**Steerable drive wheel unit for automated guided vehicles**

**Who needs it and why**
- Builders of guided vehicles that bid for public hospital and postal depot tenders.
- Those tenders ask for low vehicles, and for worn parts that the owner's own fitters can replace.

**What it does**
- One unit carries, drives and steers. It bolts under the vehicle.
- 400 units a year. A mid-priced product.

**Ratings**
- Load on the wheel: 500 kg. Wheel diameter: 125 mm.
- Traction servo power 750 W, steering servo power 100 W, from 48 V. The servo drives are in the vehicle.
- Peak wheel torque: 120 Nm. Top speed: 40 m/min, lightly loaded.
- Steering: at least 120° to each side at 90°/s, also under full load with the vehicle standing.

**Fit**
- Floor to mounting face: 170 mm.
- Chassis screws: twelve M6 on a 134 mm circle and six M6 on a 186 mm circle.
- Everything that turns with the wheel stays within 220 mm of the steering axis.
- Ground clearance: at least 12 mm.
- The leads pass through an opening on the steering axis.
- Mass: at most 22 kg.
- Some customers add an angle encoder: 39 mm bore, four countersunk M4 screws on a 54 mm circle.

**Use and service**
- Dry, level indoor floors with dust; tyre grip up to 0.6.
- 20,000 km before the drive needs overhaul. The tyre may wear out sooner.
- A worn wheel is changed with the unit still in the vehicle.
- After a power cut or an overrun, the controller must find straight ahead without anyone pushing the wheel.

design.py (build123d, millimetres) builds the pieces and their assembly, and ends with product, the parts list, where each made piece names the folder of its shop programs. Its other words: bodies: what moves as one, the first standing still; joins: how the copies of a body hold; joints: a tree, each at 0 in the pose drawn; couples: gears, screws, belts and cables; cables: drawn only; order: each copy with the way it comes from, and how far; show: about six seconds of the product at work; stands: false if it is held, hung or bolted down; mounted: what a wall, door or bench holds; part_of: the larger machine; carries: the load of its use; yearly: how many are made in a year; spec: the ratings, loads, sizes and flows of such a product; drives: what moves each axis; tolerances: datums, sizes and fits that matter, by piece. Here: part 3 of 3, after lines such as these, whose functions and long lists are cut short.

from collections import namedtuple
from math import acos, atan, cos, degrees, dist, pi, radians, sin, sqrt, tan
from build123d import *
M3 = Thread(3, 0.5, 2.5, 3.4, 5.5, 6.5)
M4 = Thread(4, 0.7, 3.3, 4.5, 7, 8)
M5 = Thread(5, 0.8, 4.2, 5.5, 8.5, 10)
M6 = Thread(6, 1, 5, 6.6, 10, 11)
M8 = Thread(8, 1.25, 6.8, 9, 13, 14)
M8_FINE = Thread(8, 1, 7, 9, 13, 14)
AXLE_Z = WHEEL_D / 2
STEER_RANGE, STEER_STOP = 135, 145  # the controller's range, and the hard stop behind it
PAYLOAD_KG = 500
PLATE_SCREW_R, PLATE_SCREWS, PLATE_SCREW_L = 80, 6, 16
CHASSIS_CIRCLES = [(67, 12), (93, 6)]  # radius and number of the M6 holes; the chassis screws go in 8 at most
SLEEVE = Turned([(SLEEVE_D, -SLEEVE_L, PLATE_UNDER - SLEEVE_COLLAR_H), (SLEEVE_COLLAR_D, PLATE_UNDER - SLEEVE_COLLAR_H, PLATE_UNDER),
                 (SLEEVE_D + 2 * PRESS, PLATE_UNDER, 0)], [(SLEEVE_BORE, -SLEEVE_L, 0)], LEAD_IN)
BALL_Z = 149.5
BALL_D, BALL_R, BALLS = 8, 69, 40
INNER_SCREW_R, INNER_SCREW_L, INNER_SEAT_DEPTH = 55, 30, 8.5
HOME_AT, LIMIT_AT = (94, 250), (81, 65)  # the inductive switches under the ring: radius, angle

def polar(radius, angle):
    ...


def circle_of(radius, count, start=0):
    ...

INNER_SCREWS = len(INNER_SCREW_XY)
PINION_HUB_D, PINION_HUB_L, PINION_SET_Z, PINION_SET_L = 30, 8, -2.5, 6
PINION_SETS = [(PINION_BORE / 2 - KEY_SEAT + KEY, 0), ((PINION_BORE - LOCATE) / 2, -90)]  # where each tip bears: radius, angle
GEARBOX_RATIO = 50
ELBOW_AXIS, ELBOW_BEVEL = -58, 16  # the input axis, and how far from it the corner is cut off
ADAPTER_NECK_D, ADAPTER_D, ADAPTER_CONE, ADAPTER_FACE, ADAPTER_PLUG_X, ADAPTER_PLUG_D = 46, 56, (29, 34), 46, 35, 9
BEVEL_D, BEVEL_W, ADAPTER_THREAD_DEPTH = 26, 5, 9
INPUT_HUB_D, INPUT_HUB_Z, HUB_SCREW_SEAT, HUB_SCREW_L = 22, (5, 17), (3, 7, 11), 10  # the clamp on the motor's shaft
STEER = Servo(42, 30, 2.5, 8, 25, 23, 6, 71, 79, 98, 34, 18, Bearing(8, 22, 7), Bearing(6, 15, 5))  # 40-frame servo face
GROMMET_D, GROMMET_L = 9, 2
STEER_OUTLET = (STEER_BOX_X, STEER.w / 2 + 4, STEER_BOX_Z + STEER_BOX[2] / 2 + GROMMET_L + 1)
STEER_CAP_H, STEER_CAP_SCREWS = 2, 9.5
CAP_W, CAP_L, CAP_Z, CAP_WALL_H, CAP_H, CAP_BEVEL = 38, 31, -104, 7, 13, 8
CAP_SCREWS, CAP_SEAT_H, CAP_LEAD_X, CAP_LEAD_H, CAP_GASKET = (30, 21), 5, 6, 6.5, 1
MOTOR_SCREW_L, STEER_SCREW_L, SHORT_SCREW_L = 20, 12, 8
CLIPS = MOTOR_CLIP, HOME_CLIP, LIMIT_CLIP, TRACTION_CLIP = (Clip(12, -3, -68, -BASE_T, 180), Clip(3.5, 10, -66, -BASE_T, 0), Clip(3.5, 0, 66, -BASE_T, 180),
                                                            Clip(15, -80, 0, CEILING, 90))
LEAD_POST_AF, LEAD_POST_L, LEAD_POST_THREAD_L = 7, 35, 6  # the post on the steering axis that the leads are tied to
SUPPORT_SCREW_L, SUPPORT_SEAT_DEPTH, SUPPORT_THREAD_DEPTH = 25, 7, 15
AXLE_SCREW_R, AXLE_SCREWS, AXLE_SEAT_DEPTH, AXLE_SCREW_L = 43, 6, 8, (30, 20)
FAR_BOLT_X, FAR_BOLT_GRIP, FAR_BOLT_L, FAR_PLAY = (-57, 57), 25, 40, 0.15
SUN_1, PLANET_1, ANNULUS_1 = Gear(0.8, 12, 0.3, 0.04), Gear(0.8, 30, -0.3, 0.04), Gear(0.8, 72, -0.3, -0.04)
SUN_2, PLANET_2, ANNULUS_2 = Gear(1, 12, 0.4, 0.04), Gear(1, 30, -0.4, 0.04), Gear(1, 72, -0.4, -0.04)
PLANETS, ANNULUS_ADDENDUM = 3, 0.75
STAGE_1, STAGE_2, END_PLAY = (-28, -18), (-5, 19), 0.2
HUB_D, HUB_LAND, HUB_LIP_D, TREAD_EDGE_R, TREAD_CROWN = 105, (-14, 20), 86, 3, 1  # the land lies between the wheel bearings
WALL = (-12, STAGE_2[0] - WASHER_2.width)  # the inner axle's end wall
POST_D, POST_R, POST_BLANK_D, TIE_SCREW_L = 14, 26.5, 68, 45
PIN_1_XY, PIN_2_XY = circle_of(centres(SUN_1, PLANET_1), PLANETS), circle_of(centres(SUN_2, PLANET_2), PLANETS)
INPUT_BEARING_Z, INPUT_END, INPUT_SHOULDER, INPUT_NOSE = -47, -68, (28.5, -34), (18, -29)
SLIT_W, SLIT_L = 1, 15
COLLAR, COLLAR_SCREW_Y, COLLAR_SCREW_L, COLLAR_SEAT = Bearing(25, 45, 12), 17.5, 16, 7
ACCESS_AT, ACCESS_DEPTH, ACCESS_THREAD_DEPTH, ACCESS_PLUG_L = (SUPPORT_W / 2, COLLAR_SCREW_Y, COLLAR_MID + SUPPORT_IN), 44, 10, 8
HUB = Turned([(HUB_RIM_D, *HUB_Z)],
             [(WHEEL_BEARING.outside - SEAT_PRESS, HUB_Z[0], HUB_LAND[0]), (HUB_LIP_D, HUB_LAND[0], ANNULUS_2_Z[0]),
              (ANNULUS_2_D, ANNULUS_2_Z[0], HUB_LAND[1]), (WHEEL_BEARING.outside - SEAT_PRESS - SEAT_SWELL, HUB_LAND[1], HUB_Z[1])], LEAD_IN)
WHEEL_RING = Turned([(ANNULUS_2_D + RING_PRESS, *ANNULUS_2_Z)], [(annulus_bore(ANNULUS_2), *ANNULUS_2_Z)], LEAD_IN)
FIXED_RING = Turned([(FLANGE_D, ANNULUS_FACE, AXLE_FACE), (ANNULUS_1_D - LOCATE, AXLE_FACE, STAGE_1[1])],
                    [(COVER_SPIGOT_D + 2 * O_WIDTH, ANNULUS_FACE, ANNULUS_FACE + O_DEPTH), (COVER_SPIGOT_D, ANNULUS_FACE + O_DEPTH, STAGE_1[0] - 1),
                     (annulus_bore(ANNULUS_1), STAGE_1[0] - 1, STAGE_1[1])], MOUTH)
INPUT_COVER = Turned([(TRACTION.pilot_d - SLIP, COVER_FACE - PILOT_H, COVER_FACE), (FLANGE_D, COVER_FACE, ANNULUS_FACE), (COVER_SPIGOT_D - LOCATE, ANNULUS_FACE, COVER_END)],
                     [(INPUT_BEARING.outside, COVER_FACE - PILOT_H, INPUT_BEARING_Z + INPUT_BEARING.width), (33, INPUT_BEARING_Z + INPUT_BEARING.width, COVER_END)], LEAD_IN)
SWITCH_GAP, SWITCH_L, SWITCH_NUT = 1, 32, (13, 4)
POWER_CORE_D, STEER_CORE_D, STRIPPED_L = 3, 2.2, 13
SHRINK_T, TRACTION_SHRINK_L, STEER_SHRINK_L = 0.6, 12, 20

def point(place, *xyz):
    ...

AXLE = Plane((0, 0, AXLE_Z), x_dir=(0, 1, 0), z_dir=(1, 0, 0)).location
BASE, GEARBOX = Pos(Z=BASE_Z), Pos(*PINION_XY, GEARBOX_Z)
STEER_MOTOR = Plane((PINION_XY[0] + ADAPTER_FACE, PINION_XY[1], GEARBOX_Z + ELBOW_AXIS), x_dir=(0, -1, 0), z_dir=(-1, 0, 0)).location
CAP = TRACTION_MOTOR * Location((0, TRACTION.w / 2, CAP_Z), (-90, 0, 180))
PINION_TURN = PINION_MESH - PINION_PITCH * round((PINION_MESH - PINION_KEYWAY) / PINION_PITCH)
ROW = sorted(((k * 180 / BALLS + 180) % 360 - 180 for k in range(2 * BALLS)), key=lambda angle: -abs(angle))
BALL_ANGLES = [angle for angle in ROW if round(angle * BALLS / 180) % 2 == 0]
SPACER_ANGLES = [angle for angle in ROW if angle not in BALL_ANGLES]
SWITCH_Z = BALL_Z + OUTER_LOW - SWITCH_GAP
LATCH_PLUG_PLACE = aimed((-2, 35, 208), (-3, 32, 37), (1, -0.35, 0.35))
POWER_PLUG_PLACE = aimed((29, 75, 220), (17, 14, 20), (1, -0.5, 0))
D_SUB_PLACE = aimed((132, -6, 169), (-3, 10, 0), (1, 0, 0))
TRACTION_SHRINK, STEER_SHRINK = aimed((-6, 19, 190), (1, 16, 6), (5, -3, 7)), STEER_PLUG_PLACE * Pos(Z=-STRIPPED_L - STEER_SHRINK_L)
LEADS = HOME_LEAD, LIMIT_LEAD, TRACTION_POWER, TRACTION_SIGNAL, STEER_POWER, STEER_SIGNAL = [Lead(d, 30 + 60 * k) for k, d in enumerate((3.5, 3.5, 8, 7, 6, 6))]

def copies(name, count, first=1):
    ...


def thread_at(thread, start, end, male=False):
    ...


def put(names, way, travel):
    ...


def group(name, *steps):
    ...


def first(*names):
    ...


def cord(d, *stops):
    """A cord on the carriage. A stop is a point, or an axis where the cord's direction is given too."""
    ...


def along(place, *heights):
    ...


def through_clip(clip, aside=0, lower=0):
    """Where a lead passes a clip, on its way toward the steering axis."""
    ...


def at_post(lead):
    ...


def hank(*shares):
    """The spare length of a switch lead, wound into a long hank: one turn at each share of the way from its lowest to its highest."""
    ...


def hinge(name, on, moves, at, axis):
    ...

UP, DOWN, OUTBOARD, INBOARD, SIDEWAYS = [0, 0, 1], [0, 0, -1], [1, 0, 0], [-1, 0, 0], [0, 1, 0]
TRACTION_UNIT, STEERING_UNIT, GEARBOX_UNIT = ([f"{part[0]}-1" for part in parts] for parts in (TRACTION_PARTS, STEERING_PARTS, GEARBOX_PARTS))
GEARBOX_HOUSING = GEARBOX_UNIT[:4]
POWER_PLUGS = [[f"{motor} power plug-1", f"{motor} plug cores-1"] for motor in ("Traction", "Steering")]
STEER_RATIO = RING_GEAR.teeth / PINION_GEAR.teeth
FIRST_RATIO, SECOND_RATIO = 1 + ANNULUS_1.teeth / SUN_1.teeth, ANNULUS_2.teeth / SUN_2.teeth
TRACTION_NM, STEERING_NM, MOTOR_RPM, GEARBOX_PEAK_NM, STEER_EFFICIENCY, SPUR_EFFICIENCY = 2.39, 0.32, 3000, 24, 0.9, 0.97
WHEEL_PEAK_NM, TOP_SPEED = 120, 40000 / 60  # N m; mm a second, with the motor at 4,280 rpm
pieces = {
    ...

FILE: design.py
    "Access plug": {"bought": f"ISO4026 M8x{ACCESS_PLUG_L}"}, "Pinion screw": {"bought": f"ISO4026 M4x{PINION_SET_L}"}, "Switch nut": {"bought": "ISO4035 M8x1"},
    **{name: {"bought": f"ISO4762 M{thread.d}x{length}", "finish": "blackened steel"} for name, thread, length in (
        ("Ring screw", M8, INNER_SCREW_L), ("Support screw", M6, SUPPORT_SCREW_L), ("Post screw", M6, TIE_SCREW_L), ("Flange screw", M5, AXLE_SCREW_L[0]),
        ("Far screw", M5, AXLE_SCREW_L[1]), ("Motor screw", M5, MOTOR_SCREW_L), ("Collar screw", M5, COLLAR_SCREW_L), ("Far bolt", M8, FAR_BOLT_L),
        ("Steering motor screw", M4, STEER_SCREW_L), ("Gearbox screw", M4, STEER_SCREW_L), ("Short screw", M4, SHORT_SCREW_L))},
}
pieces["Cable sleeve"]["inside"] = "blackened steel"
pieces["Shaft circlip"]["flexible"] = pieces["Bore circlip"]["flexible"] = True
pieces["Grease nipple"]["threads"] = [thread_at(M6, (0, 0, 0), (0, 0, -5.5), male=True)]
pieces["Inductive switch"]["threads"] = [thread_at(M8_FINE, (0, 0, 0), (0, 0, -SWITCH_L), male=True)]
pieces["Clamp collar"]["threads"] = [thread_at(M5, *[(-x, COLLAR_SCREW_Y, COLLAR.width / 2) for x in (SLIT_W / 2, COLLAR_SCREW_L - 2)])]
pieces["Gearbox input"]["threads"] = [thread_at(M3, *[(-x, *HUB_SCREW_SEAT[1:]) for x in (SLIT_W / 2, HUB_SCREW_L - 2)])]
pieces["Gearbox clamp screw"]["threads"] = [thread_at(M3, (0, 0, 0), (0, 0, -HUB_SCREW_L), male=True)]
pieces["Lead post"]["threads"] = [thread_at(M4, (0, 0, 0), (0, 0, -LEAD_POST_THREAD_L), male=True)]
pieces["Gearbox adapter"]["threads"] = [thread_at(M4, (ADAPTER_FACE, y, ELBOW_AXIS + z), (ADAPTER_FACE - ADAPTER_THREAD_DEPTH, y, ELBOW_AXIS + z)) for y, z in circle_of(STEER.screw_r, 2, 45)]

# Balls, spacers and needle cages go round at about half speed; each is listed with the body nearest to it
bodies = {
    "chassis": ["Top plate-1", "Cable sleeve-1", "Toothed ring-1", *copies("Plate screw", PLATE_SCREWS), "Dowel-1", *copies("Ring seal", 2)],
    "carriage": ["Base plate-1", "Inner ring-1", "Loading plug-1", "Plug pin-1", "Stop pin-1", "Grease nipple-1", *copies("Ball", BALLS), *copies("Ball spacer", BALLS),
                 *copies("Ring screw", INNER_SCREWS), *copies("Dowel", 3, 2), "Motor support-1", "Far support-1", *copies("Support screw", 4), *copies("Far bolt", 2), "Access plug-1",
                 "Grease O-ring-1", "Motor lead clip-1", "Traction lead clip-1", *copies("Switch lead clip", 2), *copies("Steering motor screw", 2),
                 *copies("Inductive switch", 2), *copies("Switch nut", 2), *GEARBOX_HOUSING, *copies("Gearbox screw", 4), *copies("Short screw", len(CLIPS)), "Motor tie-1",
                 "Lead post-1", "Sleeve tie-1", "Upper tie-1", "Coil tie-1", "Encoder plug-1", "Encoder plug nose-1", *POWER_PLUGS[0], *POWER_PLUGS[1], "Steering encoder plug-1",
                 "Traction shrink tube-1", "Steering shrink tube-1",
                 *[name for name in STEERING_UNIT + TRACTION_UNIT if "rotor" not in name], *copies("Motor screw", 4),
                 "Input cover-1", "Input bearing outer-1", "Bore circlip-1", "Cover O-ring-1", "Fixed ring gear-1", "Axle O-ring-1", "Carrier bearing outer-1",
                 *copies("Second pin", PLANETS), *copies("Second needle cage", 2 * PLANETS), *copies("Second washer", 2 * PLANETS), "Inner axle-1", "Outer axle-1",
                 *copies("Post screw", PLANETS), *copies("Flange screw", AXLE_SCREWS), *copies("Far screw", AXLE_SCREWS), "Flange dowel-1", *copies("Wheel bearing inner", 2)],
    "pinion": ["Pinion-1", "Pinion key-1", *copies("Pinion screw", 2), "Gearbox output-1"],
    "steering rotor": ["Steering rotor-1", "Gearbox input-1", "Gearbox clamp screw-1"],
    "wheel": ["Hub-1", "Tread-1", "Wheel ring gear-1", "Ring key-1", *copies("Wheel bearing outer", 2), *copies("Lip seal", 2)],
    "carrier": ["Carrier-1", "Second sun-1", "Carrier bearing inner-1", *copies("First pin", PLANETS), *copies("First needle cage", PLANETS), *copies("First washer", PLANETS)],
    "traction rotor": ["Traction rotor-1", "Input shaft-1", "Clamp collar-1", "Collar screw-1", "Input bearing inner-1", "Shaft circlip-1", "First sun-1"],
    **{name.lower().replace("-", " "): [name] for name in copies("First planet", PLANETS) + copies("Second planet", PLANETS)},
}

# The tread is bonded to the grooved, knurled and primed hub. The wheel bearings' inner rings stand still under the load and slide
# onto the axles, up to their shoulders. The carrier's bearing is pressed on by its inner ring and slides into the axle; the carrier
# tilts in it, so that the second sun centres itself between its planets. Every screw is set with medium thread lock, which is not listed
joins = [
    ["Cable sleeve-1", "Top plate-1", "press"], ["Tread-1", "Hub-1", "overmould"], ["Wheel ring gear-1", "Hub-1", "press"],
    ["Stop pin-1", "Inner ring-1", "press"], ["Plug pin-1", "Inner ring-1", "press"],
    ["Dowel-1", "Toothed ring-1", "press"], ["Dowel-2", "Base plate-1", "press"],
    *[[name, "Motor support-1", "press"] for name in copies("Dowel", 2, 3)],
    ["Flange dowel-1", "Inner axle-1", "press"],
    *[[name, "Hub-1", "press"] for name in copies("Wheel bearing outer", 2) + copies("Lip seal", 2)],
    *[[name, "Carrier-1", "press"] for name in copies("First pin", PLANETS) + ["Second sun-1", "Carrier bearing inner-1"]],
    *[[name, "Outer axle-1", "press"] for name in copies("Second pin", PLANETS)],
    ["First sun-1", "Input shaft-1", "press"], ["Input bearing inner-1", "Input shaft-1", "press"],
    ["Shaft circlip-1", "Input shaft-1", "snap"], ["Bore circlip-1", "Input cover-1", "snap"],
    ["Clamp collar-1", "Input shaft-1", "clamp"], ["Input shaft-1", "Traction rotor-1", "clamp"], ["Gearbox input-1", "Steering rotor-1", "clamp"],
    ["Motor tie-1", "Steering motor frame-1", "tie"],
]

joints = [
    {**hinge("steer", "chassis", "carriage", [0, 0, BALL_Z], UP), "range": [-STEER_RANGE, STEER_RANGE]},
    hinge("wheel", "carriage", "wheel", [0, 0, AXLE_Z], OUTBOARD),
    hinge("pinion", "carriage", "pinion", point(GEARBOX), UP),
    hinge("steering rotor", "carriage", "steering rotor", point(STEER_MOTOR), OUTBOARD),
    hinge("carrier", "carriage", "carrier", point(AXLE, 0, 0, WALL[0]), OUTBOARD),
    hinge("traction rotor", "carriage", "traction rotor", point(AXLE, 0, 0, INPUT_BEARING_Z), OUTBOARD),
    *[hinge(f"first planet {k}", "carrier", f"first planet {k}", list((AXLE * Pos(x, y, sum(STAGE_1) / 2)).position), OUTBOARD) for k, (x, y) in enumerate(PIN_1_XY, 1)],
    *[hinge(f"second planet {k}", "carriage", f"second planet {k}", list((AXLE * Pos(x, y, sum(STAGE_2) / 2)).position), OUTBOARD) for k, (x, y) in enumerate(PIN_2_XY, 1)],
]

couples = [
    {"follows": "pinion", "drive": "steer", "ratio": STEER_RATIO, "between": ["Pinion-1", "Toothed ring-1"], "planet": True},
    {"follows": "steering rotor", "drive": "pinion", "ratio": GEARBOX_RATIO, "between": ["Gearbox input-1", "Gearbox output-1"], "unit": True},
    *[{"follows": f"second planet {k}", "drive": "wheel", "ratio": ANNULUS_2.teeth / PLANET_2.teeth, "between": [f"Second planet-{k}", "Wheel ring gear-1"]} for k in range(1, PLANETS + 1)],
    {"follows": "carrier", "drive": "second planet 1", "ratio": -PLANET_2.teeth / SUN_2.teeth, "between": ["Second sun-1", "Second planet-1"]},
    *[{"follows": f"first planet {k}", "drive": "carrier", "ratio": -ANNULUS_1.teeth / PLANET_1.teeth, "between": [f"First planet-{k}", "Fixed ring gear-1"], "planet": True} for k in range(1, PLANETS + 1)],
    {"follows": "traction rotor", "drive": "carrier", "ratio": FIRST_RATIO, "between": ["First sun-1", "First planet-1"], "planet": True},
]

# Supply and signals; the drives, the battery and the stop circuit are the vehicle's.
#   48 V, 20 A (limited to 26 A, 120 N m) from the traction drive: U, V, W and earth, 4 x AWG 14, four-way plug to the traction motor's cap.
#   48 V, 3 A (limited to 5 A, the gearbox's 24 N m) from the steering drive: U, V, W and earth, 4 x 0.75 mm2, four-way plug to the steering motor's outlet.
#   5 V, 0.2 A from each drive: the traction encoder by the 1394 plug, the steering encoder by the D-sub.
#   24 V, 0.1 A from the vehicle's controller: the home switch and the limit switch (closed in range), three wires each, to its inputs.
#   The home switch is open in all left turns and closed in all right turns, so after a limit trip it tells the way back.
#   Each drive trips on overload by its motor's current, behind a fuse of its own in the vehicle.
#   The vehicle's stop button brakes both motors and then opens the contactor of the 48 V rail. The motors have no brake; the vehicle's other wheels need one that closes when the power fails.
# Every lead is clipped under the base plate and tied to the post on the steering axis. So the whole loom turns with the carriage,
# 5 mm clear of the sleeve, and nothing in the unit is pulled or twisted. The vehicle's own leads take the twist above the plugs:
# they need 750 mm free, for 180 degrees a metre. The hank is undone when the unit is fitted.
CAP_END = CAP_L / 2 + GROMMET_L
cables = [
    cord(TRACTION_SIGNAL.d, Axis(point(CAP, CAP_LEAD_X, CAP_END, CAP_LEAD_H), OUTBOARD), (-118, -6, 111), through_clip(TRACTION_CLIP, -TRACTION_POWER.d / 2),
         (-55, -3, 124), (-33, -3, 135), (-14, -4, 148), at_post(TRACTION_SIGNAL), (-2, 5, 189), (-1, 11, 194), LATCH_PLUG_PLACE.z_axis),
    cord(TRACTION_POWER.d, Axis(point(CAP, -CAP_LEAD_X, CAP_END, CAP_LEAD_H), OUTBOARD), (-118, 6, 113), through_clip(TRACTION_CLIP, TRACTION_SIGNAL.d / 2),
         (-54, 5, 124), (-32, 5, 136), (-13, 4, 150), at_post(TRACTION_POWER), *along(TRACTION_SHRINK, 0, TRACTION_SHRINK_L), *along(POWER_PLUG_PLACE, -STRIPPED_L)),
    cord(STEER_POWER.d, Axis(point(STEER_MOTOR, *STEER_OUTLET), INBOARD), (0, -103, 96), (-4, -93, 101), through_clip(MOTOR_CLIP, lower=STEER_SIGNAL.d / 2),
         (-4, -49, 111), (-2, -26, 138), (0, -13, 150), at_post(STEER_POWER), (6, 6, 191), (13, 29, 200), (16, 52, 210), (10, 71, 222), (-2, 86, 229), *along(STEER_SHRINK, 0, STEER_SHRINK_L)),
    cord(STEER_SIGNAL.d, Axis(point(STEER_MOTOR, 3, STEER.w / 2 + STEER_CAP_H + 1.5, -(STEER.length + STEER.shield) / 2), (-1, 0, 1)), (33, -115, 99), (11, -118, 98), (-5, -105, 104),
         through_clip(MOTOR_CLIP, lower=-STEER_POWER.d / 2), (1, -49, 115), (6, -26, 138), (6, -13, 147), at_post(STEER_SIGNAL),
         (14, 6, 190), (38, 30, 198), (57, 33, 197), (72, 22, 189), (82, -3, 180), (95, -29, 182), (114, -39, 179), (132, -26, 172), D_SUB_PLACE.z_axis),
    cord(HOME_LEAD.d, Axis((*polar(*HOME_AT), SWITCH_Z - SWITCH_L), DOWN), (-38, -95, 92), (-46, -111, 90), (-38, -127, 91), (-15, -128, 90), (4, -125, 93), (22, -121, 104),
         (31, -101, 109), (25, -91, 112), (14, -81, 114), through_clip(HOME_CLIP), (10, -47, 117), (11, -26, 138), (10, -7, 149), at_post(HOME_LEAD),
         (8, 14, 184), (25, 36, 180), (42, 39, 177), *hank(0, 0.4, 0.8), (66, 28, 184), (86, 6, 178), (104, -15, 177), (114, -27, 173), (118, -44, 165)),
    cord(LIMIT_LEAD.d, Axis((*polar(*LIMIT_AT), SWITCH_Z - SWITCH_L), DOWN), (26, 81, 91), (11, 90, 95), (1, 84, 111), through_clip(LIMIT_CLIP), (0, 47, 117), (0, 28, 135), (0, 12, 150),
         at_post(LIMIT_LEAD), (6, 18, 186), (19, 37, 185), (42, 42, 182), *hank(0.2, 0.6, 1), (68, 31, 187), (90, 9, 179), (108, -9, 177), (119, -21, 172)),
]

ROW_NAMES = dict(zip(BALL_ANGLES + SPACER_ANGLES, copies("Ball", BALLS) + copies("Ball spacer", BALLS)))
# The last ball pushes its neighbours a little way along the track, into the row's slack.
ROW_SPREAD = {ROW_NAMES[angle]: [0, round((0.3 - abs(angle) / 80) * angle / abs(angle), 2), 0] for angle in ROW[-9:-1]}
order = [
    group("slewing ring", first("Toothed ring-1"), {"put": copies("Ring seal", 2), "in_place": "wound"}, put("Inner ring-1", DOWN, 30),
          *[{"put": [ROW_NAMES[angle]], "turn": {"at": [0, 0, BALL_Z], "axis": UP, "angle": -angle}, "from": INBOARD, "travel": BALL_R / 2} for angle in ROW[:-1]],
          {**put(ROW_NAMES[ROW[-1]], INBOARD, BALL_R / 2), "aside": ROW_SPREAD},
          put("Loading plug-1", INBOARD, 30), put("Plug pin-1", UP, 25), put(["Dowel-1", "Stop pin-1"], UP, 15)),
    group("ring gear", first("Wheel ring gear-1"), put("Ring key-1", SIDEWAYS, 10)),
    group("wheel", first("Hub-1"), {"put": ["Tread-1"], "in_place": "poured"}, put("@ring gear", OUTBOARD, 50),
          put(["Wheel bearing inner-1", "Wheel bearing outer-1"], INBOARD, 25), put(["Wheel bearing inner-2", "Wheel bearing outer-2"], OUTBOARD, 25),
          put("Lip seal-1", INBOARD, 12), put("Lip seal-2", OUTBOARD, 12)),
    group("second stage", first("Outer axle-1"), put(copies("Second pin", PLANETS), INBOARD, 45), put(copies("Second washer", PLANETS), INBOARD, 35),
          put(copies("Second needle cage", PLANETS), INBOARD, 35), put(copies("Second needle cage", PLANETS, PLANETS + 1), INBOARD, 25), put(copies("Second planet", PLANETS), INBOARD, 35),
          put(copies("Second washer", PLANETS, PLANETS + 1), INBOARD, 12)),
    group("inner axle", first("Inner axle-1"), put("Flange dowel-1", INBOARD, 15)),
    group("first planets", first(*copies("First pin", PLANETS)), put(copies("First needle cage", PLANETS), OUTBOARD, 20), put(copies("First planet", PLANETS), OUTBOARD, 20),
          put(copies("First washer", PLANETS), OUTBOARD, 10), put("Carrier-1", OUTBOARD, 10), put("Second sun-1", OUTBOARD, 15),
          put(["Carrier bearing inner-1", "Carrier bearing outer-1"], OUTBOARD, 35)),
    group("input", first("Input shaft-1"), put("First sun-1", OUTBOARD, 12), put(["Input bearing inner-1", "Input bearing outer-1"], INBOARD, 35), put("Shaft circlip-1", INBOARD, 25),
          put("Input cover-1", OUTBOARD, 45), put("Bore circlip-1", INBOARD, 25), put("Cover O-ring-1", OUTBOARD, 35), put("Clamp collar-1", INBOARD, 15), put("Collar screw-1", SIDEWAYS, 25)),
    group("top", first("Top plate-1"), put("Cable sleeve-1", DOWN, 15)),
    group("steering drive", first(*GEARBOX_UNIT), put("Pinion key-1", [*polar(1, PINION_TURN), 0], 10), put(STEERING_UNIT, OUTBOARD, 35), put(copies("Steering motor screw", 2), OUTBOARD, 110)),
    group("base", first("Base plate-1"), put("Grease nipple-1", DOWN, 10), put(["Grease O-ring-1", "Lead post-1"], UP, 10)),
    first("@wheel"), put("@second stage", OUTBOARD, 55), put("@inner axle", INBOARD, 35), put(copies("Post screw", PLANETS), OUTBOARD, 70),
    put("@first planets", INBOARD, 60), put("Axle O-ring-1", INBOARD, 20), put("Fixed ring gear-1", INBOARD, 45), put("@input", INBOARD, 45),
    put("Motor support-1", INBOARD, 25), put(copies("Flange screw", AXLE_SCREWS), INBOARD, 45),
    put(copies("Dowel", 2, 3), UP, 12), put("@base", UP, 25), put(copies("Support screw", 4), UP, 40),
    put("Far support-1", OUTBOARD, 50), put(copies("Far bolt", 2), DOWN, 125), put(copies("Far screw", AXLE_SCREWS), OUTBOARD, 35),
    put(["Motor lead clip-1", "Traction lead clip-1", *copies("Switch lead clip", 2)], DOWN, 15), put(copies("Short screw", len(CLIPS)), DOWN, 20),
    put(TRACTION_UNIT, INBOARD, 45), put(copies("Motor screw", 4), INBOARD, 140), put("Access plug-1", SIDEWAYS, 12),
    put(copies("Inductive switch", 2), UP, 40), put(copies("Switch nut", 2), DOWN, 15),
    put("@steering drive", DOWN, 35),
    *[{"put": [name], "path": [[0, 0, -STEER_SCREW_L - 2], [*polar(13, 45 + 90 * k), 0], [0, 0, -100]]} for k, name in enumerate(copies("Gearbox screw", 4))],
    put("Dowel-2", UP, 12), put("@slewing ring", UP, 40), put(copies("Ring screw", INNER_SCREWS), UP, 45),
    put("Pinion-1", UP, 30),
    *[put(name, [*polar(1, PINION_TURN + angle), 0], PINION_HUB_D) for name, (_, angle) in zip(copies("Pinion screw", 2), PINION_SETS)],
    put("@top", UP, 20), put(copies("Plate screw", PLATE_SCREWS), UP, 20),
    {"put": ["Traction shrink tube-1", "Steering shrink tube-1"], "in_place": "threaded"},
    {"put": ["Motor tie-1", "Sleeve tie-1", "Upper tie-1", "Coil tie-1"], "in_place": "tied"},
    put(["Encoder plug-1", "Encoder plug nose-1"], UP, 20), *[put(plug, UP, 20) for plug in POWER_PLUGS], put("Steering encoder plug-1", UP, 20),
]

# The hub's three seats and the ring gear are drawn at the middle of their bands: N7 on the bearings, and always tight on the gear.
# So are the two pilots that centre the first stage, which always slide, and the sleeve's seat, which is always tight.
tolerances = {
    "Hub": {"features": [{"at": [-d / 2, 0, (low + high) / 2], "size": "JS7"} for d, low, high in HUB.inside if d != HUB_LIP_D]},
    **{name: {"features": [{"at": [-d / 2, 0, (low + high) / 2], "size": size}]} for name, (d, low, high), size in (
        ("Wheel ring gear", WHEEL_RING.outside[-1], "js6"), ("Fixed ring gear", FIXED_RING.outside[-1], "js6"),
        ("Input cover", INPUT_COVER.outside[-1], "js6"), ("Cable sleeve", SLEEVE.outside[-1], "js7"))},
}

product = {
    "name": "AGV steering drive wheel unit",
    "yearly": 400,
    "pieces": pieces,
    "bodies": bodies,
    "joins": joins,
    "joints": joints,
    "couples": couples,
    "drives": [
        {"joint": "steer", "by": ["Steering stator-1", "Steering rotor-1"], "rated": round(STEERING_NM * GEARBOX_RATIO * STEER_RATIO * STEER_EFFICIENCY),
         "peak": round(GEARBOX_PEAK_NM * STEER_RATIO * SPUR_EFFICIENCY), "speed": round(6 * MOTOR_RPM / GEARBOX_RATIO / STEER_RATIO), "brake": False},
        {"joint": "wheel", "by": ["Traction stator-1", "Traction rotor-1"], "rated": round(TRACTION_NM * FIRST_RATIO * SECOND_RATIO),
         "peak": WHEEL_PEAK_NM, "speed": round(degrees(TOP_SPEED / AXLE_Z)), "brake": False},
    ],
    "cables": cables,
    "order": order,
    "tolerances": tolerances,
    "show": [
        {"move": {"wheel": 720}, "seconds": 1.5},
        {"move": {"steer": 90, "wheel": 1080}, "seconds": 1.3},
        {"move": {"steer": -90, "wheel": 1620}, "seconds": 2.2},
        {"move": {"steer": 0, "wheel": 2160}, "seconds": 1.3},
    ],
    "carries": [{"on": ["Tread-1"], "newtons": 10 * PAYLOAD_KG, "way": UP}],
    "stands": False,
    "mounted": ["Top plate-1"],
    "part_of": "automated guided vehicle",
    "spec": {
        "grams": 19000,
        "volts": 48, "watts": 850,
        "mates": [["Top plate-1", f"PCD {2 * radius}"] for radius, _ in CHASSIS_CIRCLES],
        "loads": [{"joint": "wheel", "newton_metres": WHEEL_PEAK_NM}],
    },
}
